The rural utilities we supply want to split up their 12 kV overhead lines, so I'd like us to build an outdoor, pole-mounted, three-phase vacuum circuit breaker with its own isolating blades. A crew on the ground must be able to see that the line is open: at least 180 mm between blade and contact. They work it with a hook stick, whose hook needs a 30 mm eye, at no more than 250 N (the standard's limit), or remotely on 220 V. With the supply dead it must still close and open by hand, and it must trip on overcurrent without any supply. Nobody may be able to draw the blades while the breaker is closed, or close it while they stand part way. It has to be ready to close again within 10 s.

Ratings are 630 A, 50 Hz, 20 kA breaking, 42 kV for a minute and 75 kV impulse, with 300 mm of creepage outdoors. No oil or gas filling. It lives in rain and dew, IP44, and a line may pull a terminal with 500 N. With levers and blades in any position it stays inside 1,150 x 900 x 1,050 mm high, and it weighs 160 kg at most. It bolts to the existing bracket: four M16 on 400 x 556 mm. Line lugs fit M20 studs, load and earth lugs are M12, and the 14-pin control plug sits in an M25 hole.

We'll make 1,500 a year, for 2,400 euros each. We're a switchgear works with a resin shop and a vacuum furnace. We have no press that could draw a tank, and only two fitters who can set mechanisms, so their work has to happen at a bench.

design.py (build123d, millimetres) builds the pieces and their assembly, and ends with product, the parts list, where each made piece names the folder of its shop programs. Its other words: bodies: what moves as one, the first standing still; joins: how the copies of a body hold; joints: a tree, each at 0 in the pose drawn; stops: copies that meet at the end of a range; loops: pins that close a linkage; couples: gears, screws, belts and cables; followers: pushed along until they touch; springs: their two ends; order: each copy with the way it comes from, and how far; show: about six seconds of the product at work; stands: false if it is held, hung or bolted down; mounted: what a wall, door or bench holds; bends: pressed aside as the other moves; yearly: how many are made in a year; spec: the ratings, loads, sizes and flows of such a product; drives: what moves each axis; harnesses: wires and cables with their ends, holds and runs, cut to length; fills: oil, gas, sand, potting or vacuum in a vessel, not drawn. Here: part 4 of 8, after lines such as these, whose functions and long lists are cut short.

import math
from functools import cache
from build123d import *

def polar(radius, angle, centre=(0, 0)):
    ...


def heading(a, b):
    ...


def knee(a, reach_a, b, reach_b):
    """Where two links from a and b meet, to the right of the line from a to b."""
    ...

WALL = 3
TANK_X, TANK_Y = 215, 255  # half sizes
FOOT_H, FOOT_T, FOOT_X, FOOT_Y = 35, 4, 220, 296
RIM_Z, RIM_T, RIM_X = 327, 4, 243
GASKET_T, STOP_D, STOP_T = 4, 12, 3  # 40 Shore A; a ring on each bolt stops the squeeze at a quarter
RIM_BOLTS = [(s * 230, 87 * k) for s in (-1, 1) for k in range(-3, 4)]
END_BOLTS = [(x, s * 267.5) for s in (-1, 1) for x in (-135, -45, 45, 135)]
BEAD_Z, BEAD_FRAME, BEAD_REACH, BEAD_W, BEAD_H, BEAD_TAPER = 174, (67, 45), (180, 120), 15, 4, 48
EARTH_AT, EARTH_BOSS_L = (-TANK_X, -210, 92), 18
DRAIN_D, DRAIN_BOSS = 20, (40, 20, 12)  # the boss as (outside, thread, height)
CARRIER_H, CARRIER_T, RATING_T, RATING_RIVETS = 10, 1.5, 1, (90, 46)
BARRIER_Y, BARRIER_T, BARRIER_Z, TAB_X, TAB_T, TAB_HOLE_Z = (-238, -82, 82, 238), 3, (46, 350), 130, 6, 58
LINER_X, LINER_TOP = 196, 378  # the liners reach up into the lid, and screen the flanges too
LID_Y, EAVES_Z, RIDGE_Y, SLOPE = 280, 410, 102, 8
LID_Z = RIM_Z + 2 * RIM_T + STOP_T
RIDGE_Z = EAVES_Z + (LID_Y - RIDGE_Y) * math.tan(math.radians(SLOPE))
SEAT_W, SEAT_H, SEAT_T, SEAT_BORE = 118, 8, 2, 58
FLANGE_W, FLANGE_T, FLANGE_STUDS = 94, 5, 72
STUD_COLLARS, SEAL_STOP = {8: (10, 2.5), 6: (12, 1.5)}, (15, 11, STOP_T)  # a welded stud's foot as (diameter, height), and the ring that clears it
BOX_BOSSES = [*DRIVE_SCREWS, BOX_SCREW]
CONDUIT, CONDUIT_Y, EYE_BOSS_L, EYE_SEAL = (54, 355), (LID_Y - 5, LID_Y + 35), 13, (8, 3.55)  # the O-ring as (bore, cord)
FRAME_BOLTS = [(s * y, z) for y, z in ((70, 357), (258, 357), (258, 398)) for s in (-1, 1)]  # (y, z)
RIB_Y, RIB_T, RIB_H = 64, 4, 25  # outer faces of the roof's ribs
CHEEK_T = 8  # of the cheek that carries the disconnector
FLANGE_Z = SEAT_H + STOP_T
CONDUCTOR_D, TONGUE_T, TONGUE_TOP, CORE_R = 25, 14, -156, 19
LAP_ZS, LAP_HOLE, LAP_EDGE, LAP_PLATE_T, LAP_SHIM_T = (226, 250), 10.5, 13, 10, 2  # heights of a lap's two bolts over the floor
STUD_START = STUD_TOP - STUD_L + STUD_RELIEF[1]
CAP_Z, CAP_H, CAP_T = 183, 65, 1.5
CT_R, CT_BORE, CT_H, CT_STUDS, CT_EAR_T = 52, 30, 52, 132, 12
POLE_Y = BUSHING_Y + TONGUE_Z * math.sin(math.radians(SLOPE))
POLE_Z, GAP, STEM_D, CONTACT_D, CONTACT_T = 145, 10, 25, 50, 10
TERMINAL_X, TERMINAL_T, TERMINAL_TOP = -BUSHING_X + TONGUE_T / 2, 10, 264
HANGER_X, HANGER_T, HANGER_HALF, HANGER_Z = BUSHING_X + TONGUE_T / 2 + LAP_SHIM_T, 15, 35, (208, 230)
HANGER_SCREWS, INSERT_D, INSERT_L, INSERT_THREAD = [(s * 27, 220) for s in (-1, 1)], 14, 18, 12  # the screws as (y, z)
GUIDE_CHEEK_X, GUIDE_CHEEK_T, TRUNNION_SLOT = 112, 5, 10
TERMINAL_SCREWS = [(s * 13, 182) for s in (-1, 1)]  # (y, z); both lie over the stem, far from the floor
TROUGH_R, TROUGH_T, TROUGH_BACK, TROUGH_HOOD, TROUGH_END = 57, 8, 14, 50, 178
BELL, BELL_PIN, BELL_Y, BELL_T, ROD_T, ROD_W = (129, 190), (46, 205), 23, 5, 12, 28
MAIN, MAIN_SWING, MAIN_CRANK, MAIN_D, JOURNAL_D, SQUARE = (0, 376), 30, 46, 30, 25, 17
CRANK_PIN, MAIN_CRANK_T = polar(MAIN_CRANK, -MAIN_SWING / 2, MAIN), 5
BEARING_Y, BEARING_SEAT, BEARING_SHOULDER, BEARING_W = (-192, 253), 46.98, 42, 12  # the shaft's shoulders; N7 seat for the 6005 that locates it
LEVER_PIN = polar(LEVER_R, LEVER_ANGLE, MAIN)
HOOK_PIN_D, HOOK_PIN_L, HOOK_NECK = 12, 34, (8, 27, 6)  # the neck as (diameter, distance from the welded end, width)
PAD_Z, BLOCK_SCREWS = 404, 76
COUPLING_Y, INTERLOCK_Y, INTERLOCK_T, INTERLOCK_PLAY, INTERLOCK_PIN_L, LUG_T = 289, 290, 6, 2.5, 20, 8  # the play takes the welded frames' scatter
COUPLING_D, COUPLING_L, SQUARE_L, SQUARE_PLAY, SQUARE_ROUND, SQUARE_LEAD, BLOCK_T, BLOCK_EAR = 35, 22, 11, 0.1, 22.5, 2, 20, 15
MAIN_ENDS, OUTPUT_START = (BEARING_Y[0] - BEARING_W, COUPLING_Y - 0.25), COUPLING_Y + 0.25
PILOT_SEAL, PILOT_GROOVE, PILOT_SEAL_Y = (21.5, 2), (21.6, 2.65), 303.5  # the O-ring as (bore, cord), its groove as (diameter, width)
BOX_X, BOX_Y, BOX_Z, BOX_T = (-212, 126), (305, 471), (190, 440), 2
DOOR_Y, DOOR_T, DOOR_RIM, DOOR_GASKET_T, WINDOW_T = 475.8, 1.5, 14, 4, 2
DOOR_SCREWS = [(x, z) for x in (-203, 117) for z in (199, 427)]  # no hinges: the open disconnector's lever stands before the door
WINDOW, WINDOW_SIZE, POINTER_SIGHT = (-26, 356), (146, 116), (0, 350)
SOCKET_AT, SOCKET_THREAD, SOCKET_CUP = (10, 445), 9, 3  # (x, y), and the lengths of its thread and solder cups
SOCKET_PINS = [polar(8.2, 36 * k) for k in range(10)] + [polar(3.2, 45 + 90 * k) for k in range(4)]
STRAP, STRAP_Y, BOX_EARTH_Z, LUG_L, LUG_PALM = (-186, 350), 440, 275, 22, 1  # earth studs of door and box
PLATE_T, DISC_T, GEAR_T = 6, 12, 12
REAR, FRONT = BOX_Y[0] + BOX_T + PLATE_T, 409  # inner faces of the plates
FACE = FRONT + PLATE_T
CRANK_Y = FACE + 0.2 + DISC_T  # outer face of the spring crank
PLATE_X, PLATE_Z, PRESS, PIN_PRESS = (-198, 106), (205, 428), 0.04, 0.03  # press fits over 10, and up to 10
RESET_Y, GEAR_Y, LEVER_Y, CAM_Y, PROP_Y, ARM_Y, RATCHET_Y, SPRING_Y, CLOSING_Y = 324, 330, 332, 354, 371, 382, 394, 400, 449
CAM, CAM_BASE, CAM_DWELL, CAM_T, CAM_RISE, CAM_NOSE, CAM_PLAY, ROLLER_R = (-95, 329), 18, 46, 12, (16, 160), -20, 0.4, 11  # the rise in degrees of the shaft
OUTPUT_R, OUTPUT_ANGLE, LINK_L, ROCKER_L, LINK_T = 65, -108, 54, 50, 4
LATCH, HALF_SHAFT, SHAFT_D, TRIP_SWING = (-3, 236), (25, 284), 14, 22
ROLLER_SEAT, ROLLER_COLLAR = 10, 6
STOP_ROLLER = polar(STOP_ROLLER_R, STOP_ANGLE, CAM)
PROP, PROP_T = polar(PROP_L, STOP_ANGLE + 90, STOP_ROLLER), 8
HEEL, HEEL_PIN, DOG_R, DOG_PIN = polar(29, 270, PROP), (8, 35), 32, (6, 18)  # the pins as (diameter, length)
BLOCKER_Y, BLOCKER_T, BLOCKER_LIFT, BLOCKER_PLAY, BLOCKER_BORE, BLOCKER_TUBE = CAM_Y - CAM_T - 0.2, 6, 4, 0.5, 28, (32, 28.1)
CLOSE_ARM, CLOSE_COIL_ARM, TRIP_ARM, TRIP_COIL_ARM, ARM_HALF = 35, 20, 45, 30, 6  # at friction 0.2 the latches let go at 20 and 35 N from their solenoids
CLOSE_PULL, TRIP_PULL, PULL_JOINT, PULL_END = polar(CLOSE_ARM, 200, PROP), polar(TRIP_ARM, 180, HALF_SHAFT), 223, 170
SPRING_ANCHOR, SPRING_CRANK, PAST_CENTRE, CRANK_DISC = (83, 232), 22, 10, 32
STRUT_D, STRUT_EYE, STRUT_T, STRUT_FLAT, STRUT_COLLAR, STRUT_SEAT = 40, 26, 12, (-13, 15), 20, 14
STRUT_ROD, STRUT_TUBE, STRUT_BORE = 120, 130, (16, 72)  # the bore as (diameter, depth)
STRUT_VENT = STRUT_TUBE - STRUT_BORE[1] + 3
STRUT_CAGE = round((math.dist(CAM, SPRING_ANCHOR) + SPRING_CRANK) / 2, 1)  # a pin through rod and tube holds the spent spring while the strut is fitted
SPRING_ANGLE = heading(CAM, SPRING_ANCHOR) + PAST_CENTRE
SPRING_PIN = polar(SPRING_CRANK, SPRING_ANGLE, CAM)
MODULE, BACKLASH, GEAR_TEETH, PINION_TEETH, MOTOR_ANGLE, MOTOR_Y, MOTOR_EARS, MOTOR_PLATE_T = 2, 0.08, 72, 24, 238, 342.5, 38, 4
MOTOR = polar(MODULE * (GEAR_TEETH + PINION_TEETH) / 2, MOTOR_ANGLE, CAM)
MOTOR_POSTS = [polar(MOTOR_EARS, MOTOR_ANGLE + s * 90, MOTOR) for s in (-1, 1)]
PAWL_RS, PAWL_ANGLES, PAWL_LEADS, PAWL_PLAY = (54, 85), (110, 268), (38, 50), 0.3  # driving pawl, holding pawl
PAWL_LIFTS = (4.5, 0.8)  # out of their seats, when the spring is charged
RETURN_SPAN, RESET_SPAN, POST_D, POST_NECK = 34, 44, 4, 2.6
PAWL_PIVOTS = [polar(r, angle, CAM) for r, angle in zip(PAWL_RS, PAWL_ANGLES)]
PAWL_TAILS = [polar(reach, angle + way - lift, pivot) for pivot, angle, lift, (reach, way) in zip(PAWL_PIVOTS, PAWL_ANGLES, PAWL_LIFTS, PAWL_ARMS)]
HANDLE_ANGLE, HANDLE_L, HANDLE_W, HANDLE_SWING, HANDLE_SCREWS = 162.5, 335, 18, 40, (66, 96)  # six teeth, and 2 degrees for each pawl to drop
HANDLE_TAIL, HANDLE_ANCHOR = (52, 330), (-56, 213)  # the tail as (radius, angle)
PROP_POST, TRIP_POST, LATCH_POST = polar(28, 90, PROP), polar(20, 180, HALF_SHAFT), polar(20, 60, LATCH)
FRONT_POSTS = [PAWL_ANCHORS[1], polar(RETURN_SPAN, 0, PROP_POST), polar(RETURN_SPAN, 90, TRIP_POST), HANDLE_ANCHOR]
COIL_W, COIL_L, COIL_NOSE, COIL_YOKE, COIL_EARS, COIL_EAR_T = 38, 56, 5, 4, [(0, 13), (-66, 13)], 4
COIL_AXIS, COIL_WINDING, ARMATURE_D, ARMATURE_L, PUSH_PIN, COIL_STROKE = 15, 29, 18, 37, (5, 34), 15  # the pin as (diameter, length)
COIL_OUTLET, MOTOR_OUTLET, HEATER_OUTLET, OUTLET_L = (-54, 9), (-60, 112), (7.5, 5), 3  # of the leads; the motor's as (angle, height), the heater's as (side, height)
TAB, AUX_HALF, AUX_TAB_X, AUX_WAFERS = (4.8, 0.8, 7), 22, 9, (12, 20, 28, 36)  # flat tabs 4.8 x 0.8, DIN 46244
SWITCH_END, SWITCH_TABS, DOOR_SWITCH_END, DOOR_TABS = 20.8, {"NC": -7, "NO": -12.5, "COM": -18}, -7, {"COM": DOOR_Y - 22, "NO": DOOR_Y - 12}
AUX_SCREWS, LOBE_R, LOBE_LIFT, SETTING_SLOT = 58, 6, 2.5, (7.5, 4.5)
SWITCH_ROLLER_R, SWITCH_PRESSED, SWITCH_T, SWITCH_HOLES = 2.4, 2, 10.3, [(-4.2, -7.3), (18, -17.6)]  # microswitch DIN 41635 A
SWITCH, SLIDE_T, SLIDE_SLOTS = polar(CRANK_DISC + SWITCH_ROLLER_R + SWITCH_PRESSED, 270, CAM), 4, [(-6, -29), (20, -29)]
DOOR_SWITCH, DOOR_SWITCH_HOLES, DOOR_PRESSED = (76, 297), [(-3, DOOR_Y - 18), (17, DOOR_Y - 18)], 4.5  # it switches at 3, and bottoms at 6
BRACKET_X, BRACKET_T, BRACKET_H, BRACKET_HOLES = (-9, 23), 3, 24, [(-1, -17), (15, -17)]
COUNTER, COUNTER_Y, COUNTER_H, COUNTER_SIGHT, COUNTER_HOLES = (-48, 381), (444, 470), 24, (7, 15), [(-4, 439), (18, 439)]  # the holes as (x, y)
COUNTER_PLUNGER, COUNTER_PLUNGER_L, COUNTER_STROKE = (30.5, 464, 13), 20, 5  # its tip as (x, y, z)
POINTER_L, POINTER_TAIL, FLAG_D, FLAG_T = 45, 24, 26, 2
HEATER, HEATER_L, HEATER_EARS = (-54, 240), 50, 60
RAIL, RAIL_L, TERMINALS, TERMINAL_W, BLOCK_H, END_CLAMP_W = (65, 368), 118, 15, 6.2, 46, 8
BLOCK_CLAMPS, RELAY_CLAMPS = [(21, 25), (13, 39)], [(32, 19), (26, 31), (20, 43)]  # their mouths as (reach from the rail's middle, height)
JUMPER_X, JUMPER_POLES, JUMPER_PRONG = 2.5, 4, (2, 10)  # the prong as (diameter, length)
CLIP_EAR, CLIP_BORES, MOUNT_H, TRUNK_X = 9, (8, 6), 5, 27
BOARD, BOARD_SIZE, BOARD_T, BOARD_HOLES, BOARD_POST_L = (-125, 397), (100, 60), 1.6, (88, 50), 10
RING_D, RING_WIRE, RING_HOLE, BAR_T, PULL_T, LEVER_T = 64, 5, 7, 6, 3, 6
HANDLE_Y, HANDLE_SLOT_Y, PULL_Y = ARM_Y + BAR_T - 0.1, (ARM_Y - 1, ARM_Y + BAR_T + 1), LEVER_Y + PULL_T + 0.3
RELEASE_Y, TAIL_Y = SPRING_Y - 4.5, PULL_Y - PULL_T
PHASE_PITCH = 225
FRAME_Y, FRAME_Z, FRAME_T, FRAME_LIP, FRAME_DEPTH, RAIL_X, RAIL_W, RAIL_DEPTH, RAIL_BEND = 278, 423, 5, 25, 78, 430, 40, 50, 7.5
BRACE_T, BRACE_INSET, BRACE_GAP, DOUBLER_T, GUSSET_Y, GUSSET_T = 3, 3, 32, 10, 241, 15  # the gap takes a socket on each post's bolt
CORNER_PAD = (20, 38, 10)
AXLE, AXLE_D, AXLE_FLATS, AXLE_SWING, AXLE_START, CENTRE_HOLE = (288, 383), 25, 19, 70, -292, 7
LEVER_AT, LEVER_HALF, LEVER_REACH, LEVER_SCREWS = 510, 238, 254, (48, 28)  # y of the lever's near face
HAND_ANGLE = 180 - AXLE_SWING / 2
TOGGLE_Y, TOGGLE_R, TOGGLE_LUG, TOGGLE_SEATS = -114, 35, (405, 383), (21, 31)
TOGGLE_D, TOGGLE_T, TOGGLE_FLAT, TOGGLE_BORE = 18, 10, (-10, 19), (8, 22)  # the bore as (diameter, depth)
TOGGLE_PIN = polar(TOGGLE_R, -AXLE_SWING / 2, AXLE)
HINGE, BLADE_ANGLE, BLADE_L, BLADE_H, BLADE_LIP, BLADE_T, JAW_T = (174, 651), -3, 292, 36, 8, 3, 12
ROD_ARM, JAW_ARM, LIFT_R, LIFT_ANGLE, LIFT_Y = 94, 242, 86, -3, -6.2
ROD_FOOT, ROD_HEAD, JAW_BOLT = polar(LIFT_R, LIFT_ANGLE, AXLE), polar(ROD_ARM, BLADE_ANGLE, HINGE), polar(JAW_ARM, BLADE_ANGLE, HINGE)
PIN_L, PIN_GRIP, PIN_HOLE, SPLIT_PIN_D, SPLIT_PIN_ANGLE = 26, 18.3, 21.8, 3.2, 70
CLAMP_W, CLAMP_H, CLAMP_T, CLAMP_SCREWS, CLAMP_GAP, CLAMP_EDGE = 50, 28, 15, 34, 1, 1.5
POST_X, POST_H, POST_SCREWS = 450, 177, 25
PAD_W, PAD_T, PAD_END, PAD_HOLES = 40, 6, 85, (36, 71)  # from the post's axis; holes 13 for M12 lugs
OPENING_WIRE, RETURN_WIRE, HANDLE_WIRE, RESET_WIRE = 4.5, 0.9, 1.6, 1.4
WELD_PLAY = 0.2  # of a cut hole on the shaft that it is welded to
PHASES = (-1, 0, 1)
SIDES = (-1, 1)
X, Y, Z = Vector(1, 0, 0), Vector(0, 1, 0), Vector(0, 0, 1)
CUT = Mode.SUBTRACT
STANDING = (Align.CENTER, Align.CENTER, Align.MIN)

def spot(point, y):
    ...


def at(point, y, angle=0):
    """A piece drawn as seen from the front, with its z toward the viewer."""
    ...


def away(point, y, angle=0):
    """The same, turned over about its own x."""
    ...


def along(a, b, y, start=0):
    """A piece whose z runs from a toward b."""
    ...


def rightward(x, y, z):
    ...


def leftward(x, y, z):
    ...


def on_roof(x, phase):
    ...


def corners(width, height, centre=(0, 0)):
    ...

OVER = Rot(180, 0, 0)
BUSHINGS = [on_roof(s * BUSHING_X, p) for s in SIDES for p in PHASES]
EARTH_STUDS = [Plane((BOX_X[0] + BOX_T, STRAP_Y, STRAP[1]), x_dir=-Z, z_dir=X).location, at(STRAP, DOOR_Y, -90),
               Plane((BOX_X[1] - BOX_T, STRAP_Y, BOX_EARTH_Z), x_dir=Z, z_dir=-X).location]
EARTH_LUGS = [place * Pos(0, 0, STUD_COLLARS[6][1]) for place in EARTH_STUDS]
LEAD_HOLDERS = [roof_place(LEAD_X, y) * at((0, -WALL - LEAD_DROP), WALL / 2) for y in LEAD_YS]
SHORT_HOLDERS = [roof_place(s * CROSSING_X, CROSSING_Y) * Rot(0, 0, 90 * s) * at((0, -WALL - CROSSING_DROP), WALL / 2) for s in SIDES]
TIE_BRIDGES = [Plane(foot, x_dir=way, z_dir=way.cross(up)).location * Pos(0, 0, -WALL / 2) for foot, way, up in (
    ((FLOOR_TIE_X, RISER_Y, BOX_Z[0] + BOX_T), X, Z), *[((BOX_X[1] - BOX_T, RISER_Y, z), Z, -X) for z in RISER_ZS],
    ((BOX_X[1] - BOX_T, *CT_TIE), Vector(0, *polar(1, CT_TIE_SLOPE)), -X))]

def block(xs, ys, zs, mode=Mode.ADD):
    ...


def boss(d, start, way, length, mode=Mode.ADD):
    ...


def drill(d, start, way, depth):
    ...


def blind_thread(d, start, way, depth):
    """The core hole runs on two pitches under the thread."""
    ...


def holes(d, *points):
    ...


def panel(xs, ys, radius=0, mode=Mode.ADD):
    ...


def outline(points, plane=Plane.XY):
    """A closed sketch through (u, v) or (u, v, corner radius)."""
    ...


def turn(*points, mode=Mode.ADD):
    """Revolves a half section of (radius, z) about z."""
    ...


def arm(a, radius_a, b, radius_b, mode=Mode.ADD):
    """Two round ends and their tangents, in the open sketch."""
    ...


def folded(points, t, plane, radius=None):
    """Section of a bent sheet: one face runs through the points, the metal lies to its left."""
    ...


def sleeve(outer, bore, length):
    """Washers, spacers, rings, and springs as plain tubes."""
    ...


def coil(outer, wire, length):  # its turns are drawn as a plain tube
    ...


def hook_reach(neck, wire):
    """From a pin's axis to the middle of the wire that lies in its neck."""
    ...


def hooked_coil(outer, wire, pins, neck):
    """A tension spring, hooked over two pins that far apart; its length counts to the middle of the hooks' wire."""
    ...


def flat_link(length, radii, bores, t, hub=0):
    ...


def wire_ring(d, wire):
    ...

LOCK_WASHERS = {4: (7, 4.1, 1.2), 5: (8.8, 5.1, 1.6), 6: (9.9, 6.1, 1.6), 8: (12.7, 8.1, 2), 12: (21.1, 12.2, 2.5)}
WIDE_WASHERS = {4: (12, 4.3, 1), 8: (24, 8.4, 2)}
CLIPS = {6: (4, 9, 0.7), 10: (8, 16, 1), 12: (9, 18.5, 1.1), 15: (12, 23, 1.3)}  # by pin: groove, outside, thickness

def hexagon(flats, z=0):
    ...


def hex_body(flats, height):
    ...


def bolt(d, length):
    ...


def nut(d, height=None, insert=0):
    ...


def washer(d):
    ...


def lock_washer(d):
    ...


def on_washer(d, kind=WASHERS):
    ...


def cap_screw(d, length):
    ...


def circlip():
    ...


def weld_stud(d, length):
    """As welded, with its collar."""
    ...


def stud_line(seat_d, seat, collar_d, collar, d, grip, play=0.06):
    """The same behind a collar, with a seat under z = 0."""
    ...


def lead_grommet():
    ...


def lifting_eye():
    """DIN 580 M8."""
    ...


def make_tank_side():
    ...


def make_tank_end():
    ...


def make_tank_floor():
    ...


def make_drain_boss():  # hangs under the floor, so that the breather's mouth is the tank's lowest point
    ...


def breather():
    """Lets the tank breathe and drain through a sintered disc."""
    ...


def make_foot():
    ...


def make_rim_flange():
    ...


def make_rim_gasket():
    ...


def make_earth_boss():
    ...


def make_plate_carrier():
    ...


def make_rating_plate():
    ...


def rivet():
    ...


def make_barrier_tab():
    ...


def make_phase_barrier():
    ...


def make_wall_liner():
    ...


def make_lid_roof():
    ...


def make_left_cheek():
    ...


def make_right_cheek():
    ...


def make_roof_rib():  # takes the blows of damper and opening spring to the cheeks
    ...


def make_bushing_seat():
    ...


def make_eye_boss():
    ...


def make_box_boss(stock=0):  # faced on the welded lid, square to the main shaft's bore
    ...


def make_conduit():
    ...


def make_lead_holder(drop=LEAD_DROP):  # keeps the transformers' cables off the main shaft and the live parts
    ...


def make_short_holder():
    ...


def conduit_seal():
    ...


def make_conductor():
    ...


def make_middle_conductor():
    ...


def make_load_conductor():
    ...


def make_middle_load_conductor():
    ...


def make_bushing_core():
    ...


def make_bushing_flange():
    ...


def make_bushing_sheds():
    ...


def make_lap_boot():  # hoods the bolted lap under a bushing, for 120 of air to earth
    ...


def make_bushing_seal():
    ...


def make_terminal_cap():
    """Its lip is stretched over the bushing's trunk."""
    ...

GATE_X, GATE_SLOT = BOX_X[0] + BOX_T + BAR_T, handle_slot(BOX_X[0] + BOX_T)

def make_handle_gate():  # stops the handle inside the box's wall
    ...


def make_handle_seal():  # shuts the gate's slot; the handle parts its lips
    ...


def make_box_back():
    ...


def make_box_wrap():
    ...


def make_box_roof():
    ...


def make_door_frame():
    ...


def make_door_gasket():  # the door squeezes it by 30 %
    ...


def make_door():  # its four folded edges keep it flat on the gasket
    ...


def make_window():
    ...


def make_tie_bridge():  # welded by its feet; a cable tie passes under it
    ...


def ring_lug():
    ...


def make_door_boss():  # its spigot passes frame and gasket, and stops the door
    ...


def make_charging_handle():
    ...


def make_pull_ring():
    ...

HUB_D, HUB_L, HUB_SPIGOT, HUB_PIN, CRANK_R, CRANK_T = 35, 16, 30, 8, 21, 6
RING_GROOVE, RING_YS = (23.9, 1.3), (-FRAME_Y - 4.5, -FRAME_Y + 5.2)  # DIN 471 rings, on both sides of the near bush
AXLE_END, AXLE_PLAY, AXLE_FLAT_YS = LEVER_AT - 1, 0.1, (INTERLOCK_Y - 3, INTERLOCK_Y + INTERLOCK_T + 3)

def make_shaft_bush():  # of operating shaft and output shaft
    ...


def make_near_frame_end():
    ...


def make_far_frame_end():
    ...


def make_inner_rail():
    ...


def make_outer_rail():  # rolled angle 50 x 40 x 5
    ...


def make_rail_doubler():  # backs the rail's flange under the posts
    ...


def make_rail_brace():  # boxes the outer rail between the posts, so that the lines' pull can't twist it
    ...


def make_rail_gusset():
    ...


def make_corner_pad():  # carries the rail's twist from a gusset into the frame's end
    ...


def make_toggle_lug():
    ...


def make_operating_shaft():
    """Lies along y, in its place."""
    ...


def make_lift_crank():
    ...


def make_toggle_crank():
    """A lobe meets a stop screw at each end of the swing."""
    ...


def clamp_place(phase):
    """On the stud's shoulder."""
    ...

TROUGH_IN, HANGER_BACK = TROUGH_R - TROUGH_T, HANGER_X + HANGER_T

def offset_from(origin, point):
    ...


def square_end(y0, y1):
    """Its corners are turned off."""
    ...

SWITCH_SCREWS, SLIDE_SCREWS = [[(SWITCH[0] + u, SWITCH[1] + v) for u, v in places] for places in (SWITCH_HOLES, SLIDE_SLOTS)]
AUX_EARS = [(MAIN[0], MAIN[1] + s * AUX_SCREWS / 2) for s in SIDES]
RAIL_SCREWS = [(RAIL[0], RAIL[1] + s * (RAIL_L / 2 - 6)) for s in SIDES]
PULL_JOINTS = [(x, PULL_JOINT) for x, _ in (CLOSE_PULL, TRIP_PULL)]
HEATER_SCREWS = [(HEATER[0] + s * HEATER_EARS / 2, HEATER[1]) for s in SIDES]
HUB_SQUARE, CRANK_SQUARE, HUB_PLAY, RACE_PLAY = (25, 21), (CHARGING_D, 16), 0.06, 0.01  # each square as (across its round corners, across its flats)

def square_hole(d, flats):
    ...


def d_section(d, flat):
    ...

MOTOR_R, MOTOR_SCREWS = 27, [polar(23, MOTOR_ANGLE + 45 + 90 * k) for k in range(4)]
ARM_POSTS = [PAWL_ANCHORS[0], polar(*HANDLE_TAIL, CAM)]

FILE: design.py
def make_trip_pull():
    return flat_link(TRIP_PULL[1] - PULL_JOINT, (ARM_HALF, ARM_HALF), (6.2, 4.2), PULL_T)


@cache
def make_pull_tail():
    """Comes up through the box's floor once the drive is in."""
    return flat_link(PULL_JOINT - PULL_END, (ARM_HALF, ARM_HALF), (4, RING_HOLE), BAR_T)


@cache
def make_return_spring():
    return hooked_coil(8, RETURN_WIRE, RETURN_SPAN, POST_NECK)


def make_reset_spring():
    """Brings the trip latch home with 0.6 N m at the least, against 0.07 of weight and 0.35 of friction (at 0.2) under the half-shaft."""
    return hooked_coil(11, RESET_WIRE, RESET_SPAN, POST_NECK)


def make_handle_spring():
    return hooked_coil(14, HANDLE_WIRE, math.dist(ARM_POSTS[1], HANDLE_ANCHOR), POST_NECK)


OUTPUT_BODY, AUX_SPINDLE, AUX_END, POINTER_THREAD = (REAR + 3.2, FRONT - 3.2), (10, 4), FACE + 50, 10  # the spindle as (diameter, flat)


def make_output_shaft():
    """Lies along y, in its place."""
    start, (d, flat) = OUTPUT_START, AUX_SPINDLE
    with BuildPart() as part:
        boss(JOURNAL_D - AXLE_PLAY, (0, start, 0), Y, FACE - 0.5 - start)  # 0.06 of play is left once the bushes are pressed in
        chamfer(part.edges().filter_by(GeomType.CIRCLE), 0.8)
        boss(BLOCKER_BORE - 0.1, (0, OUTPUT_BODY[0], 0), Y, CAM_Y - OUTPUT_BODY[0])  # the closing blocker turns on this
        boss(MAIN_D, (0, CAM_Y - CAM_T, 0), Y, OUTPUT_BODY[1] - CAM_Y + CAM_T)
        boss(d, (0, AUX_END, 0), -Y, AUX_END - FRONT)
        block((flat, d), (FACE, AUX_END), (-d, d), CUT)
        square_end(start, start + SQUARE_L)
        lead_in = [(SQUARE / 2 - 1, start), (SQUARE_ROUND / 2, start), (SQUARE_ROUND / 2, start + SQUARE_LEAD)]
        groove = corners(JOURNAL_D - PILOT_GROOVE[0], PILOT_GROOVE[1], (JOURNAL_D / 2, PILOT_SEAL_Y))
        for section in (lead_in, [groove[k] for k in (0, 1, 3, 2)]):
            revolve(outline(section), Axis.Y, mode=CUT)
        blind_thread(4, (0, AUX_END, 0), -Y, POINTER_THREAD)
    return part.part


def make_output_crank():
    with BuildPart() as part:
        add(flat_link(OUTPUT_R, (22, 10), (MAIN_D + WELD_PLAY, 10), CAM_T, hub=25))
        drill(DOG_PIN[0] - PIN_PRESS, (DOG_R, 0, 0), Z, CAM_T)
    return part.part

def make_pointer():
    """Shows open or closed; its tail presses the counter at each closing."""
    with BuildPart() as part:
        with BuildSketch():
            arm((0, 0), 9, polar(POINTER_L, 270 - MAIN_SWING / 2), 1.5)
            arm((0, 0), 9, polar(POINTER_TAIL, 90 + MAIN_SWING / 2), 5)
            add(d_section(10.2, 4.1), mode=CUT)
        extrude(amount=FLAG_T)
    return part.part


def make_charge_flag():
    """Rides on the crank pin, and stands behind its sight hole when the spring is charged."""
    return sleeve(FLAG_D, 4.5, FLAG_T)


def make_spring_crank():
    """Its lobe is still lifting the limit switch's roller when the spring is charged."""
    lobe = knee(CAM, CRANK_DISC + LOBE_LIFT - LOBE_R, SWITCH, LOBE_R + SWITCH_ROLLER_R)
    with BuildPart() as part:
        with BuildSketch():
            arm((0, 0), CRANK_DISC, offset_from(CAM, lobe), LOBE_R)
            add(square_hole(*CRANK_SQUARE), mode=CUT)
            holes(STRUT_SEAT, polar(SPRING_CRANK, SPRING_ANGLE))
        extrude(amount=DISC_T)
        drill(6, (0, 0, DISC_T / 2), -X, CRANK_DISC)
    return part.part


def strut_pin(seat_d, seat, collar_d, face):
    with BuildPart() as part:
        turn(*stud_line(seat_d, seat, collar_d, CLOSING_Y - STRUT_T / 2 - 0.2 - face, 12, STRUT_T + 0.4))
    return part.part


FLAG_Y = CLOSING_Y + STRUT_T / 2 + 0.2 + CLIPS[12][2] + 2  # the crank pin's end


def make_crank_pin():
    with BuildPart() as part:
        add(strut_pin(STRUT_SEAT + PRESS, 11.5, 20, CRANK_Y))
        blind_thread(4, (0, 0, FLAG_Y - CRANK_Y), -Z, POINTER_THREAD)
    return part.part


def make_anchor_pin():
    return strut_pin(STRUT_SEAT, PLATE_T - 2, 22, FACE)


def strut_eye(*guide):
    """A bushed eye, the collar that the closing spring sits on, and the guide beyond it."""
    r, (end, neck) = STRUT_EYE / 2, STRUT_FLAT
    turn((0, end), (r, end, 4), (r, neck), (STRUT_D / 2, neck), (STRUT_D / 2, STRUT_COLLAR), (12.5, STRUT_COLLAR), *guide)
    for s in SIDES:
        block((-r, r), (s * STRUT_T / 2, s * r), STRUT_FLAT, CUT)
    drill(STRUT_SEAT, (0, -r, 0), Y, STRUT_EYE)
    drill(4, (0, -r, STRUT_CAGE), Y, STRUT_EYE)


def make_spring_rod():
    r = STRUT_BORE[0] / 2 - 0.1
    with BuildPart() as part:
        strut_eye((12.5, 42), (r, 47), (r, STRUT_ROD - 1), (r - 1, STRUT_ROD), (0, STRUT_ROD))
    return part.part


def make_spring_tube():
    with BuildPart() as part:
        strut_eye((12.5, STRUT_TUBE - 4), (10.5, STRUT_TUBE), (0, STRUT_TUBE))
        drill(STRUT_BORE[0], (0, 0, STRUT_TUBE), -Z, STRUT_BORE[1])
        drill(4, (0, 0, STRUT_VENT), X, STRUT_EYE)
    return part.part


def make_closing_spring():  # 30 N/mm: 1,710 N charged, 400 N spent, 46 J
    return coil(STRUT_D, 6.5, math.dist(SPRING_PIN, SPRING_ANCHOR) - 2 * STRUT_COLLAR)


@cache
def coil_frame():
    """A push solenoid lying on z = 0, its plunger's tip at x = 0."""
    back, half = -COIL_NOSE - COIL_L, COIL_W / 2
    with BuildPart() as part:
        with BuildSketch():
            arm(COIL_EARS[0], 4.5, COIL_EARS[1], 4.5)
            holes(4.5, *COIL_EARS)
        extrude(amount=COIL_EAR_T)
        block((back, -COIL_NOSE), (-half, half), (0, 2 * COIL_AXIS))
        block((back + COIL_YOKE, -COIL_NOSE - COIL_YOKE), (COIL_YOKE - half, half - COIL_YOKE), (0, 2 * COIL_AXIS), CUT)
        boss(COIL_WINDING, (back, 0, COIL_AXIS), X, COIL_L)
        boss(5.5, (*COIL_OUTLET, COIL_AXIS), Z, COIL_AXIS)
        drill(PUSH_PIN[0] + 0.1, (back, 0, COIL_AXIS), X, COIL_L)
        drill(ARMATURE_D + 0.1, (COIL_STROKE - PUSH_PIN[1], 0, COIL_AXIS), -X, COIL_L)
    return part.part


@cache
def coil_plunger():
    r, length = PUSH_PIN[0] / 2, PUSH_PIN[1]
    with BuildPart() as part:
        turn((0, 0), (r, 0, r / 2), (r, length), (ARMATURE_D / 2, length), (ARMATURE_D / 2, length + ARMATURE_L), (0, length + ARMATURE_L))
    return part.part


def flat_tabs(roots, way, across):
    with Locations(*[Plane(root, x_dir=across, z_dir=way).location for root in roots]):
        Box(*TAB, align=STANDING)


def aux_case():
    """Each wafer has a contact below and a spare one above."""
    with BuildPart() as part:
        block((-AUX_HALF, AUX_HALF), (-AUX_HALF, AUX_HALF), (0, 44))
        chamfer(part.edges().filter_by(Axis.Z), 6)
        for s in SIDES:
            flat_tabs([(k * AUX_TAB_X, s * AUX_HALF, z) for z in AUX_WAFERS for k in SIDES], s * Y, X)
        block((-8, 8), (-AUX_SCREWS / 2 - 5, AUX_SCREWS / 2 + 5), (0, 3))
        Hole(8.05)
        with Locations(*[offset_from(MAIN, p) for p in AUX_EARS]):
            Hole(2.25)
    return part.part


def aux_rotor():
    with BuildPart() as part:
        boss(16, (0, 0, 0.5), Z, 47.5)
        extrude(d_section(10.04, 4.02), 48, mode=CUT)
    return part.part


def limit_switch():
    """About the middle of its roller."""
    with BuildPart() as part:
        block((-7, SWITCH_END), (-20.4, -4.5), (0, SWITCH_T))
        flat_tabs([(SWITCH_END, y, SWITCH_T / 2) for y in SWITCH_TABS.values()], X, Z)
        drill(3.1, (0, 0, SWITCH_T / 2), -Y, 14)
        with Locations(*SWITCH_HOLES):
            Hole(1.55)
    return part.part


def limit_plunger():
    with BuildPart() as part:
        Cylinder(SWITCH_ROLLER_R, 2 * SWITCH_ROLLER_R)
        boss(3, (0, 0, 0), -Y, 12)
    return part.part


def make_switch_slide():
    """Set in its slots so that the motor is cut off 2 degrees before the stop roller meets the closing latch."""
    with BuildPart() as part:
        with BuildSketch():
            panel((-13, 27), (-37, -3), 3)
            holes(3, *SWITCH_HOLES)
            with Locations(*SLIDE_SLOTS):
                SlotOverall(*SETTING_SLOT, rotation=90, mode=CUT)
        extrude(amount=SLIDE_T)
    return part.part


def door_switch():
    with BuildPart() as part:
        block((DOOR_SWITCH_END, 21), (DOOR_Y - 30, DOOR_Y - 3), (0, SWITCH_T))
        flat_tabs([(DOOR_SWITCH_END, y, SWITCH_T / 2) for y in DOOR_TABS.values()], -X, Y)
        drill(6.1, (7, DOOR_Y, SWITCH_T / 2), -Y, 17.5)
        with Locations(*DOOR_SWITCH_HOLES):
            Hole(1.6)
    return part.part


def shelf(end, screws):
    """Stands out from the front plate, its top at z = 0."""
    with BuildPart() as part:
        extrude(folded([(end, 0), (FACE, 0), (FACE, -BRACKET_H)], BRACKET_T, Plane.YZ.offset(BRACKET_X[0])), BRACKET_X[1] - BRACKET_X[0])
        with BuildSketch(Plane.XZ.offset(-FACE)):
            with Locations(*BRACKET_HOLES):
                SlotOverall(*SETTING_SLOT)
        extrude(amount=-BRACKET_T, mode=CUT)
        for point in screws:
            drill(3, (*point, 0), -Z, BRACKET_T)
    return part.part


def make_switch_bracket():
    """Holds the switch that cuts the motor off while the door is open."""
    return shelf(DOOR_Y - 5, DOOR_SWITCH_HOLES)


def make_counter_bracket():
    return shelf(COUNTER_Y[1], COUNTER_HOLES)


def counter_case():
    with BuildPart() as part:
        block(BRACKET_X, COUNTER_Y, (0, COUNTER_H))
        fillet(part.edges().filter_by(Axis.X).group_by(Axis.Z)[-1], 3)
        block(BRACKET_X, (COUNTER_Y[0] - 10, COUNTER_Y[0]), (0, 2))
        with Locations(spot(COUNTER_SIGHT, COUNTER_Y[1])):
            Box(24, 7, 2, rotation=(90, 0, 0), mode=CUT)
        drill(8.1, COUNTER_PLUNGER, -X, COUNTER_PLUNGER_L + COUNTER_STROKE)
        with Locations(*COUNTER_HOLES):
            Hole(1.7)
    return part.part


def heater():
    """Keeps dew off the drive; its fins stand upright."""
    with BuildPart() as part:
        with BuildSketch():
            RectangleRounded(HEATER_EARS + 10, 22, 2)
            holes(4.5, *[offset_from(HEATER, p) for p in HEATER_SCREWS])
        extrude(amount=2)
        Box(HEATER_L, 22, 7, align=STANDING)
        with GridLocations((HEATER_L - 2) / 8, 0, 9, 1):
            Box(2, 22, 13, align=STANDING)
        boss(5.8, (HEATER_L / 2, -HEATER_OUTLET[0], HEATER_OUTLET[1]), X, OUTLET_L)
    return part.part


def din_rail():  # DIN rail 35 x 7.5
    half = [(17.5, 7.5), (17.5, 6.5), (13.5, 6.5), (13.5, 0)]
    with BuildPart() as part:
        extrude(outline([(12.5, 1), (12.5, 7.5), *half, *[(-u, v) for u, v in half[::-1]], (-12.5, 7.5), (-12.5, 1)], Plane.XZ), RAIL_L / 2, both=True)
        with Locations(*[offset_from(RAIL, p) for p in RAIL_SCREWS]):
            Hole(2.65)
    return part.part


def rail_block(width, *body):
    """Snaps over the rail's lips."""
    half = [(17.6, 7.5), (17.6, 6.4), (16.8, 6.4), (18.5, 4), (21, 4), *body]
    extrude(outline(half + [(-u, v) for u, v in half[::-1]], Plane.XZ), width / 2 - 0.05, both=True)


def screw_clamps(levels, side):
    """A mouth for the wire, and over it the well of its screw."""
    for reach, height in levels:
        drill(4.6, (side * reach, 0, height), -side * X, 8)
        drill(3.5, (side * (reach - 3), 0, height), Z, 14)


@cache
def terminal_block(levels=2):
    (low, _), (high, _) = BLOCK_CLAMPS
    with BuildPart() as part:
        rail_block(TERMINAL_W, (low, 32), (high, 33), (high, BLOCK_H))
        for s in SIDES:
            screw_clamps(BLOCK_CLAMPS[:levels], s)
            drill(JUMPER_PRONG[0], (s * JUMPER_X, 0, BLOCK_H), -Z, JUMPER_PRONG[1] + 1)
    return part.part


@cache
def terminal_jumper():
    with BuildPart() as part:
        Box(3.5, JUMPER_POLES * TERMINAL_W - 1, 4, align=STANDING)
        with GridLocations(0, TERMINAL_W, 1, JUMPER_POLES):
            Cylinder(JUMPER_PRONG[0] / 2, JUMPER_PRONG[1], align=(Align.CENTER, Align.CENTER, Align.MAX))
    return part.part


@cache
def relay_terminal():
    """Its contact's three clamps face the drive, its coil's two the wall."""
    (low, _), (middle, _), (high, _) = RELAY_CLAMPS
    with BuildPart() as part:
        rail_block(TERMINAL_W, (low, 8), (low, 25), (middle, 26), (middle, 37), (high, 38), (high, 56))
        screw_clamps(RELAY_CLAMPS, -1)
        screw_clamps(RELAY_CLAMPS[1:], 1)
    return part.part


@cache
def end_clamp():
    with BuildPart() as part:
        rail_block(END_CLAMP_W, (21, 22), (9, 33))
        drill(5, (0, 0, 33), -Z, 12)
    return part.part


@cache
def cable_clip(bore):
    """The bundle runs along y."""
    r = bore / 2 + 1
    with BuildPart() as part:
        with BuildSketch(Plane.XZ):
            with Locations((0, r)):
                Circle(r)
            panel((0, CLIP_EAR + 5), (0, 2))
            holes(bore, (0, r))
        extrude(amount=5, both=True)
        drill(4.3, (CLIP_EAR, 0, 0), Z, 2)
    return part.part


@cache
def tie_mount():
    """The bundle runs along y over its saddle."""
    with BuildPart() as part:
        with BuildSketch():
            panel((-4, CLIP_EAR + 5), (-5, 5), 1)
            holes(4.3, (CLIP_EAR, 0))
        extrude(amount=2)
        block((-3, 3), (-5, 5), (0, MOUNT_H))
        block((-3, 3), (-2.5, 2.5), (2, MOUNT_H - 1.4), CUT)
    return part.part


@cache
def board_post():
    with BuildPart() as part:
        extrude(hexagon(5.5), BOARD_POST_L)
        boss(3, (0, 0, 0), -Z, 6)
        drill(3, (0, 0, BOARD_POST_L), -Z, 7)
    return part.part


def make_control_board():
    with BuildPart() as part:
        with BuildSketch():
            RectangleRounded(*BOARD_SIZE, 2)
            holes(3.2, *corners(*BOARD_HOLES))
        extrude(amount=BOARD_T)
    return part.part


def control_socket():
    """It takes the supply, and so has the pins; the first, for earth, leads."""
    with BuildPart() as part:
        turn((0, SOCKET_THREAD), (12.5, SOCKET_THREAD), (12.5, 0), (17, 0), (17, -4), (14, -4), (14, -22), (11, -22), (11, -8), (0, -8))
        for point in SOCKET_PINS:
            boss(1.6, (*point, -8), -Z, 12 if point == SOCKET_PINS[0] else 10)
            boss(2.5, (*point, SOCKET_THREAD), Z, SOCKET_CUP)
    return part.part


def lock_nut(d, flats):
    with BuildPart() as part:
        hex_body(flats, 5)
        Hole(d / 2)
    return part.part


# ---------------------------------------------------------------- assembly

BLADE_YS = [p * PHASE_PITCH for p in PHASES]
POLE_YS = [p * POLE_Y for p in PHASES]
CORNER_PAD_YS = (FRAME_T - FRAME_Y, FRAME_Y - FRAME_T - CORNER_PAD[0])
HANDLE_TIP = polar(HANDLE_L, HANDLE_ANGLE, CAM)
TOGGLE_ROD_Y, BAR_Y = TOGGLE_Y + 0.2 + TOGGLE_T / 2, INTERLOCK_Y + 0.2 + INTERLOCK_T
SWITCH_Y, DOOR_PLUNGER = FACE + SLIDE_T + SWITCH_T / 2, (DOOR_SWITCH[0] + 7, DOOR_SWITCH[1] + SWITCH_T / 2)
LINK_YS = (CAM_Y - CAM_T - 0.2, CAM_Y + LINK_T + 0.2)
ROCKER_YS = (LINK_YS[0] - LINK_T - 0.2, LINK_YS[1] + LINK_T + 0.2)
LINK_GRIP, ROCKER_GRIP = [far - near + LINK_T + 0.2 for near, far in (LINK_YS, ROCKER_YS)]
PAWLS = [at(pivot, RATCHET_Y - 1, angle - lift) for pivot, angle, lift in zip(PAWL_PIVOTS, PAWL_ANGLES, PAWL_LIFTS)]
OPENING_HOOK = hook_reach(HOOK_NECK[0], OPENING_WIRE)
RETURN_HOOK, HANDLE_HOOK, RESET_HOOK = [hook_reach(POST_NECK, wire) for wire in (RETURN_WIRE, HANDLE_WIRE, RESET_WIRE)]
TERMINAL_ZS = [RAIL[1] + TERMINAL_W * (k - TERMINALS / 2) for k in range(TERMINALS + 1)]
RETURN_SPRINGS = [("driving pawl", PAWL_TAILS[0], "handle", ARM_POSTS[0], SPRING_Y), ("holding pawl", PAWL_TAILS[1], "frame", FRONT_POSTS[0], SPRING_Y),
                  ("closing latch", PROP_POST, "frame", FRONT_POSTS[1], SPRING_Y), ("half shaft", TRIP_POST, "frame", FRONT_POSTS[2], SPRING_Y)]

if __name__ == "__main__":
    ends = [Rot(0, 0, 0), Rot(0, 0, 180)]
    left_wall = Plane((-TANK_X, 0, BEAD_Z), x_dir=-Y, z_dir=-X).location
    tabs = [Pos(s * TAB_X, y, 0) * Rot(0, 0, 180 * (y > 0)) * at((0, TAB_HOLE_Z), -BARRIER_T / 2) for y in BARRIER_Y for s in SIDES]
    studs = [b * Pos(p) for b in BUSHINGS for p in corners(FLANGE_STUDS, FLANGE_STUDS)]
    posts = [Pos(POST_X, y, FRAME_Z) for y in BLADE_YS]
    pad_seats = [p * Pos(0, s * POST_SCREWS / 2, POST_H + PAD_T) for p in posts for s in SIDES]
    clamp_seats = [clamp_place(p) * leftward(-CLAMP_T, s * CLAMP_SCREWS / 2, 0) for p in PHASES for s in SIDES]
    rods = [along(ROD_FOOT, ROD_HEAD, y) for y in BLADE_YS]
    covers = [Pos(spot(JAW_BOLT, y)) * Rot(0, -BLADE_ANGLE, 0) for y in BLADE_YS]
    sprung = [at(p, y) for p in (HINGE, JAW_BOLT) for y in BLADE_YS]
    web = JAW_T / 2 + BLADE_T
    joint_pins = [at(p, TOGGLE_ROD_Y + TOGGLE_T / 2, SPLIT_PIN_ANGLE) for p in (TOGGLE_PIN, TOGGLE_LUG)]
    joint_pins += [at(p, y + side, SPLIT_PIN_ANGLE) for p, side in ((ROD_FOOT, JAW_T / 2), (ROD_HEAD, web)) for y in BLADE_YS]
    interlock_pin = away(LEVER_PIN, INTERLOCK_Y - CRANK_T, SPLIT_PIN_ANGLE)
    pin_ends = [*joint_pins, interlock_pin * Pos(0, 0, INTERLOCK_PIN_L - PIN_L)]
    lever = at(AXLE, LEVER_AT, HAND_ANGLE)
    rings = [(HANDLE_TIP, ARM_Y + BAR_T / 2), *[((x, PULL_END), TAIL_Y - BAR_T / 2) for x, _ in PULL_JOINTS]]
    transformers = [b * Pos(0, 0, -WALL) for b in BUSHINGS[:3]]
    transformer_ears = [c * Pos(s * CT_STUDS / 2, 0, 0) * OVER for c in transformers for s in SIDES]
    axes = [rightward(0, y, POLE_Z) for y in POLE_YS]
    laps = [(y, z) for z in LAP_ZS for y in POLE_YS]
    lap_heads = [leftward(TERMINAL_X - TONGUE_T, *p) for p in laps] + [rightward(HANGER_BACK, *p) for p in laps]
    terminal_seats = [leftward(TERMINAL_X - TROUGH_BACK, y + side, z) for side, z in TERMINAL_SCREWS for y in POLE_YS]
    hanger_screws = [(y + side, z) for side, z in HANGER_SCREWS for y in POLE_YS]
    cheek = HANGER_HALF + GUIDE_CHEEK_T
    drive_rods = [at(BELL_PIN, y + ROD_T / 2, heading(BELL_PIN, CRANK_PIN)) for y in POLE_YS]
    pads = [Pos(MAIN[0] + s * BLOCK_SCREWS / 2, BEARING_Y[0] - BLOCK_T / 2, PAD_Z) for s in SIDES]
    bearings = [at(MAIN, BEARING_Y[0]), away(MAIN, BEARING_Y[1])]
    post_seats = [p * OVER * Pos(0, 0, FRAME_T + DOUBLER_T) for p in posts]
    block_seats = [p * OVER * Pos(0, 0, BLOCK_EAR) for p in pads]
    motor_seats = [at(MOTOR, MOTOR_Y - MOTOR_PLATE_T) * Pos(p) for p in MOTOR_SCREWS] + [away(p, MOTOR_Y) for p in MOTOR_POSTS]
    needle_seats = [face(p, y) for face, y in ((away, REAR), (at, FRONT)) for p in (PROP, HALF_SHAFT)]
    stop_roller = away(STOP_ROLLER, CAM_Y + ROLLER_COLLAR + 0.2, 90)
    handle_seats = [away(polar(r, HANDLE_ANGLE, CAM), HANDLE_Y) for r in HANDLE_SCREWS]
    sign_seats = [away(SPRING_PIN, FLAG_Y + FLAG_T), away(MAIN, AUX_END) * on_washer(4, WIDE_WASHERS)]
    counter, door_shelf = Pos(spot(COUNTER, 0)), Pos(spot(DOOR_SWITCH, 0))
    rail_places = [away((RAIL[0], z), FACE) for z in TERMINAL_ZS]
    switch_seats = [away(p, SWITCH_Y + SWITCH_T / 2) for p in SWITCH_SCREWS] + [door_shelf * Pos(*p, SWITCH_T) for p in DOOR_SWITCH_HOLES]
    assembly = Compound(children=[
        Pos(0, 0, FOOT_H) * make_tank_floor(),  # Tank floor-1
        *[e * left_wall * make_tank_side() for e in ends],  # Tank side
        *[e * at((0, BEAD_Z), -TANK_Y) * make_tank_end() for e in ends],  # Tank end
        *[e * Pos(0, TANK_Y, 0) * make_foot() for e in ends],  # Foot
        *[Pos(0, 0, z) * make_rim_flange() for z in (RIM_Z, LID_Z - RIM_T)],  # Rim flange
        Pos(0, 0, RIM_Z + RIM_T) * make_rim_gasket(),  # Rim gasket-1
        *[Pos(x, y, RIM_Z + RIM_T) * sleeve(STOP_D, 8.4, STOP_T) for x, y in RIM_BOLTS + END_BOLTS],  # Gasket stop
        *[Pos(x, y, LID_Z) * Rot(0, 0, 30) * bolt(8, 25) for x, y in RIM_BOLTS],  # Rim bolt
        *[Pos(x, y, LID_Z) * bolt(8, 25) for x, y in END_BOLTS],  # End bolt
        *[Pos(x, y, RIM_Z) * OVER * washer(8) for x, y in RIM_BOLTS + END_BOLTS],  # Rim washer
        *[Pos(x, y, RIM_Z) * OVER * on_washer(8) * nut(8) for x, y in RIM_BOLTS + END_BOLTS],  # Rim nut
        Pos(0, 0, FOOT_H) * OVER * make_drain_boss(),  # Drain boss-1
        Pos(0, 0, FOOT_H - DRAIN_BOSS[2]) * OVER * breather(),  # Breather-1
        leftward(*EARTH_AT) * make_earth_boss(),  # Earth boss-1
        leftward(*EARTH_AT) * Pos(0, 0, EARTH_BOSS_L) * washer(12),  # Earth washer-1
        leftward(*EARTH_AT) * Pos(0, 0, EARTH_BOSS_L) * on_washer(12) * lock_washer(12),  # Earth lock washer-1
        leftward(*EARTH_AT) * Pos(0, 0, EARTH_BOSS_L) * on_washer(12) * on_washer(12, LOCK_WASHERS) * bolt(12, 20),  # Earth bolt-1
        left_wall * make_plate_carrier(),  # Plate carrier-1
        left_wall * Pos(0, 0, CARRIER_H) * make_rating_plate(),  # Rating plate-1
        *[left_wall * Pos(*p, CARRIER_H + RATING_T) * rivet() for p in corners(*RATING_RIVETS)],  # Plate rivet
        *[t * make_barrier_tab() for t in tabs],  # Barrier tab
        *[at((0, 0), y + BARRIER_T / 2) * make_phase_barrier() for y in BARRIER_Y],  # Phase barrier
        *[Plane.YZ.offset(s * LINER_X - BARRIER_T / 2).location * make_wall_liner() for s in SIDES],  # Wall liner
        *[t * OVER * Pos(0, 0, BARRIER_T) * washer(5) for t in tabs],  # Barrier washer
        *[t * OVER * Pos(0, 0, BARRIER_T) * on_washer(5) * bolt(5, 10) for t in tabs],  # Barrier screw

        Pos(0, 0, 0) * make_lid_roof(),  # Lid roof-1
        Pos(-TANK_X, 0, 0) * make_left_cheek(),  # Left cheek-1
        Pos(TANK_X - CHEEK_T, 0, 0) * make_right_cheek(),  # Right cheek-1
        *[at((0, RIDGE_Z - WALL), y) * make_roof_rib() for y in (RIB_T - RIB_Y, RIB_Y)],  # Roof rib
        *[b * make_bushing_seat() for b in BUSHINGS],  # Bushing seat
        *[s * Pos(0, 0, SEAT_H) * weld_stud(8, 20) for s in studs],  # Flange stud
        *[on_roof(0, s) * Pos(0, 0, -WALL - EYE_BOSS_L) * make_eye_boss() for s in SIDES],  # Eye boss
        *[on_roof(0, s) * Pos(0, 0, -WALL / 2) * wire_ring(sum(EYE_SEAL), EYE_SEAL[1]) for s in SIDES],  # Eye seal
        *[on_roof(0, s) * lifting_eye() for s in SIDES],  # Lifting eye
        *[away(p, LID_Y) * make_box_boss() for p in BOX_BOSSES],  # Box boss
        away(CONDUIT, CONDUIT_Y[0]) * make_conduit(),  # Conduit-1
        *[p * conduit_seal() for p in (away(CONDUIT, CONDUIT_Y[1]), at(CONDUIT, CONDUIT_Y[0]))],  # Conduit seal
        *[p * make_lead_holder() for p in LEAD_HOLDERS],  # Lead holder
        *[p * make_short_holder() for p in SHORT_HOLDERS],  # Short holder
        *[p * lead_grommet() for p in LEAD_HOLDERS + SHORT_HOLDERS],  # Lead grommet

        *[leftward(TANK_X - CHEEK_T, y, z) * bolt(8, 25) for y, z in FRAME_BOLTS],  # Frame bolt
        *[rightward(TANK_X + FRAME_T, y, z) * washer(8) for y, z in FRAME_BOLTS],  # Frame washer
        *[rightward(TANK_X + FRAME_T, y, z) * on_washer(8) * nut(8, insert=2.4) for y, z in FRAME_BOLTS],  # Frame nut

        *[b * make_conductor() for b in (BUSHINGS[0] * ends[1], BUSHINGS[2])],  # Conductor
        BUSHINGS[1] * make_middle_conductor(),  # Middle conductor-1
        *[b * make_load_conductor() for b in (BUSHINGS[3] * ends[1], BUSHINGS[5])],  # Load conductor
        BUSHINGS[4] * make_middle_load_conductor(),  # Middle load conductor-1
        *[b * make_bushing_core() for b in BUSHINGS],  # Bushing core
        *[b * Pos(0, 0, FLANGE_Z) * make_bushing_flange() for b in BUSHINGS],  # Bushing flange
        *[b * make_bushing_sheds() for b in BUSHINGS],  # Bushing sheds
        *[b * ends[b.position.X < 0] * make_lap_boot() for b in BUSHINGS],  # Lap boot
        *[b * Pos(0, 0, SEAT_H) * make_bushing_seal() for b in BUSHINGS],  # Bushing seal
        *[s * Pos(0, 0, SEAT_H) * sleeve(*SEAL_STOP) for s in studs],  # Seal stop
        *[s * Pos(0, 0, FLANGE_Z + FLANGE_T) * washer(8) for s in studs],  # Flange washer
        *[s * Pos(0, 0, FLANGE_Z + FLANGE_T) * on_washer(8) * nut(8) for s in studs],  # Flange nut
        *[b * Pos(0, 0, STUD_START + z) * nut(20, 10) for z in (1, 17) for b in BUSHINGS[:3]],  # Line nut
        *[b * Pos(0, 0, STUD_START + z) * washer(20) for z in (11, 14) for b in BUSHINGS[:3]],  # Line washer
        BUSHINGS[0] * Pos(0, 0, CAP_Z) * Rot(0, 0, 200) * make_terminal_cap(),  # Red cap-1
        BUSHINGS[1] * Pos(0, 0, CAP_Z) * Rot(0, 0, 25) * make_terminal_cap(),  # Green cap-1
        BUSHINGS[2] * Pos(0, 0, CAP_Z) * Rot(0, 0, -15) * make_terminal_cap(),  # Yellow cap-1

        at((0, 0), BOX_Y[0] + BOX_T) * make_box_back(),  # Box back-1
        Pos(0, 0, 0) * make_box_wrap(),  # Box wrap-1
        Pos(0, 0, 0) * make_box_roof(),  # Box roof-1
        Pos(BOX_X[0] + BOX_T, 0, 0) * make_handle_gate(),  # Handle gate-1
        Plane.YZ.offset(GATE_X).location * make_handle_seal(),  # Handle seal-1
        at((0, 0), BOX_Y[1] + BOX_T) * make_door_frame(),  # Door frame-1
        at((0, 0), BOX_Y[1] + BOX_T + DOOR_GASKET_T) * make_door_gasket(),  # Door gasket-1
        Pos(0, 0, 0) * make_door(),  # Door-1
        at(WINDOW, DOOR_Y) * make_window(),  # Window-1
        *[away(p, DOOR_Y) * make_door_boss() for p in DOOR_SCREWS],  # Door boss
        *[away(p, DOOR_Y + DOOR_T) * cap_screw(6, 12) for p in DOOR_SCREWS],  # Door screw
        *[p * make_tie_bridge() for p in TIE_BRIDGES],  # Tie bridge
        *[p * weld_stud(6, 10) for p in EARTH_STUDS],  # Earth stud
        *[p * ring_lug() for p in EARTH_LUGS],  # Earth lug
        *[p * Pos(0, 0, LUG_PALM) * lock_washer(6) for p in EARTH_LUGS],  # Lug washer
        *[p * Pos(0, 0, LUG_PALM) * on_washer(6, LOCK_WASHERS) * nut(6) for p in EARTH_LUGS],  # Lug nut
        at(CAM, HANDLE_Y, HANDLE_ANGLE) * make_charging_handle(),  # Charging handle-1
        *[rightward(x, y, z - RING_D / 2 - 0.8) * make_pull_ring() for (x, z), y in rings],  # Pull ring

        Pos(TANK_X, 0, 0) * make_inner_rail(),  # Inner rail-1
        Pos(RAIL_X, 0, FRAME_Z) * make_outer_rail(),  # Outer rail-1
        Pos(RAIL_X, 0, FRAME_Z - FRAME_T - DOUBLER_T) * make_rail_doubler(),  # Rail doubler-1
        *[Pos(RAIL_X, s * PHASE_PITCH / 2, FRAME_Z) * make_rail_brace() for s in SIDES],  # Rail brace
        *[at((RAIL_X, FRAME_Z), y) * make_rail_gusset() for y in (-GUSSET_Y, GUSSET_Y + GUSSET_T)],  # Rail gusset
        *[Pos(RAIL_X - CORNER_PAD[2], y, FRAME_Z - RAIL_DEPTH + 1) * Plane.YZ.location * make_corner_pad() for y in CORNER_PAD_YS],  # Corner pad
        Pos(0, -FRAME_Y, 0) * make_near_frame_end(),  # Near frame end-1
        Pos(0, FRAME_Y, 0) * make_far_frame_end(),  # Far frame end-1
        at(TOGGLE_LUG, TOGGLE_Y) * make_toggle_lug(),  # Toggle lug-1
        *[p * make_shaft_bush() for p in (at(AXLE, -FRAME_Y), away(AXLE, FRAME_Y))],  # Frame bush
        *[away(AXLE, y + 0.05) * circlip() for y in RING_YS],  # Shaft ring
        Pos(spot(AXLE, 0)) * make_operating_shaft(),  # Operating shaft-1
        *[at(AXLE, y + LIFT_Y, LIFT_ANGLE) * make_lift_crank() for y in BLADE_YS],  # Lift crank
        at(AXLE, TOGGLE_Y, -AXLE_SWING / 2) * make_toggle_crank(),  # Toggle crank-1
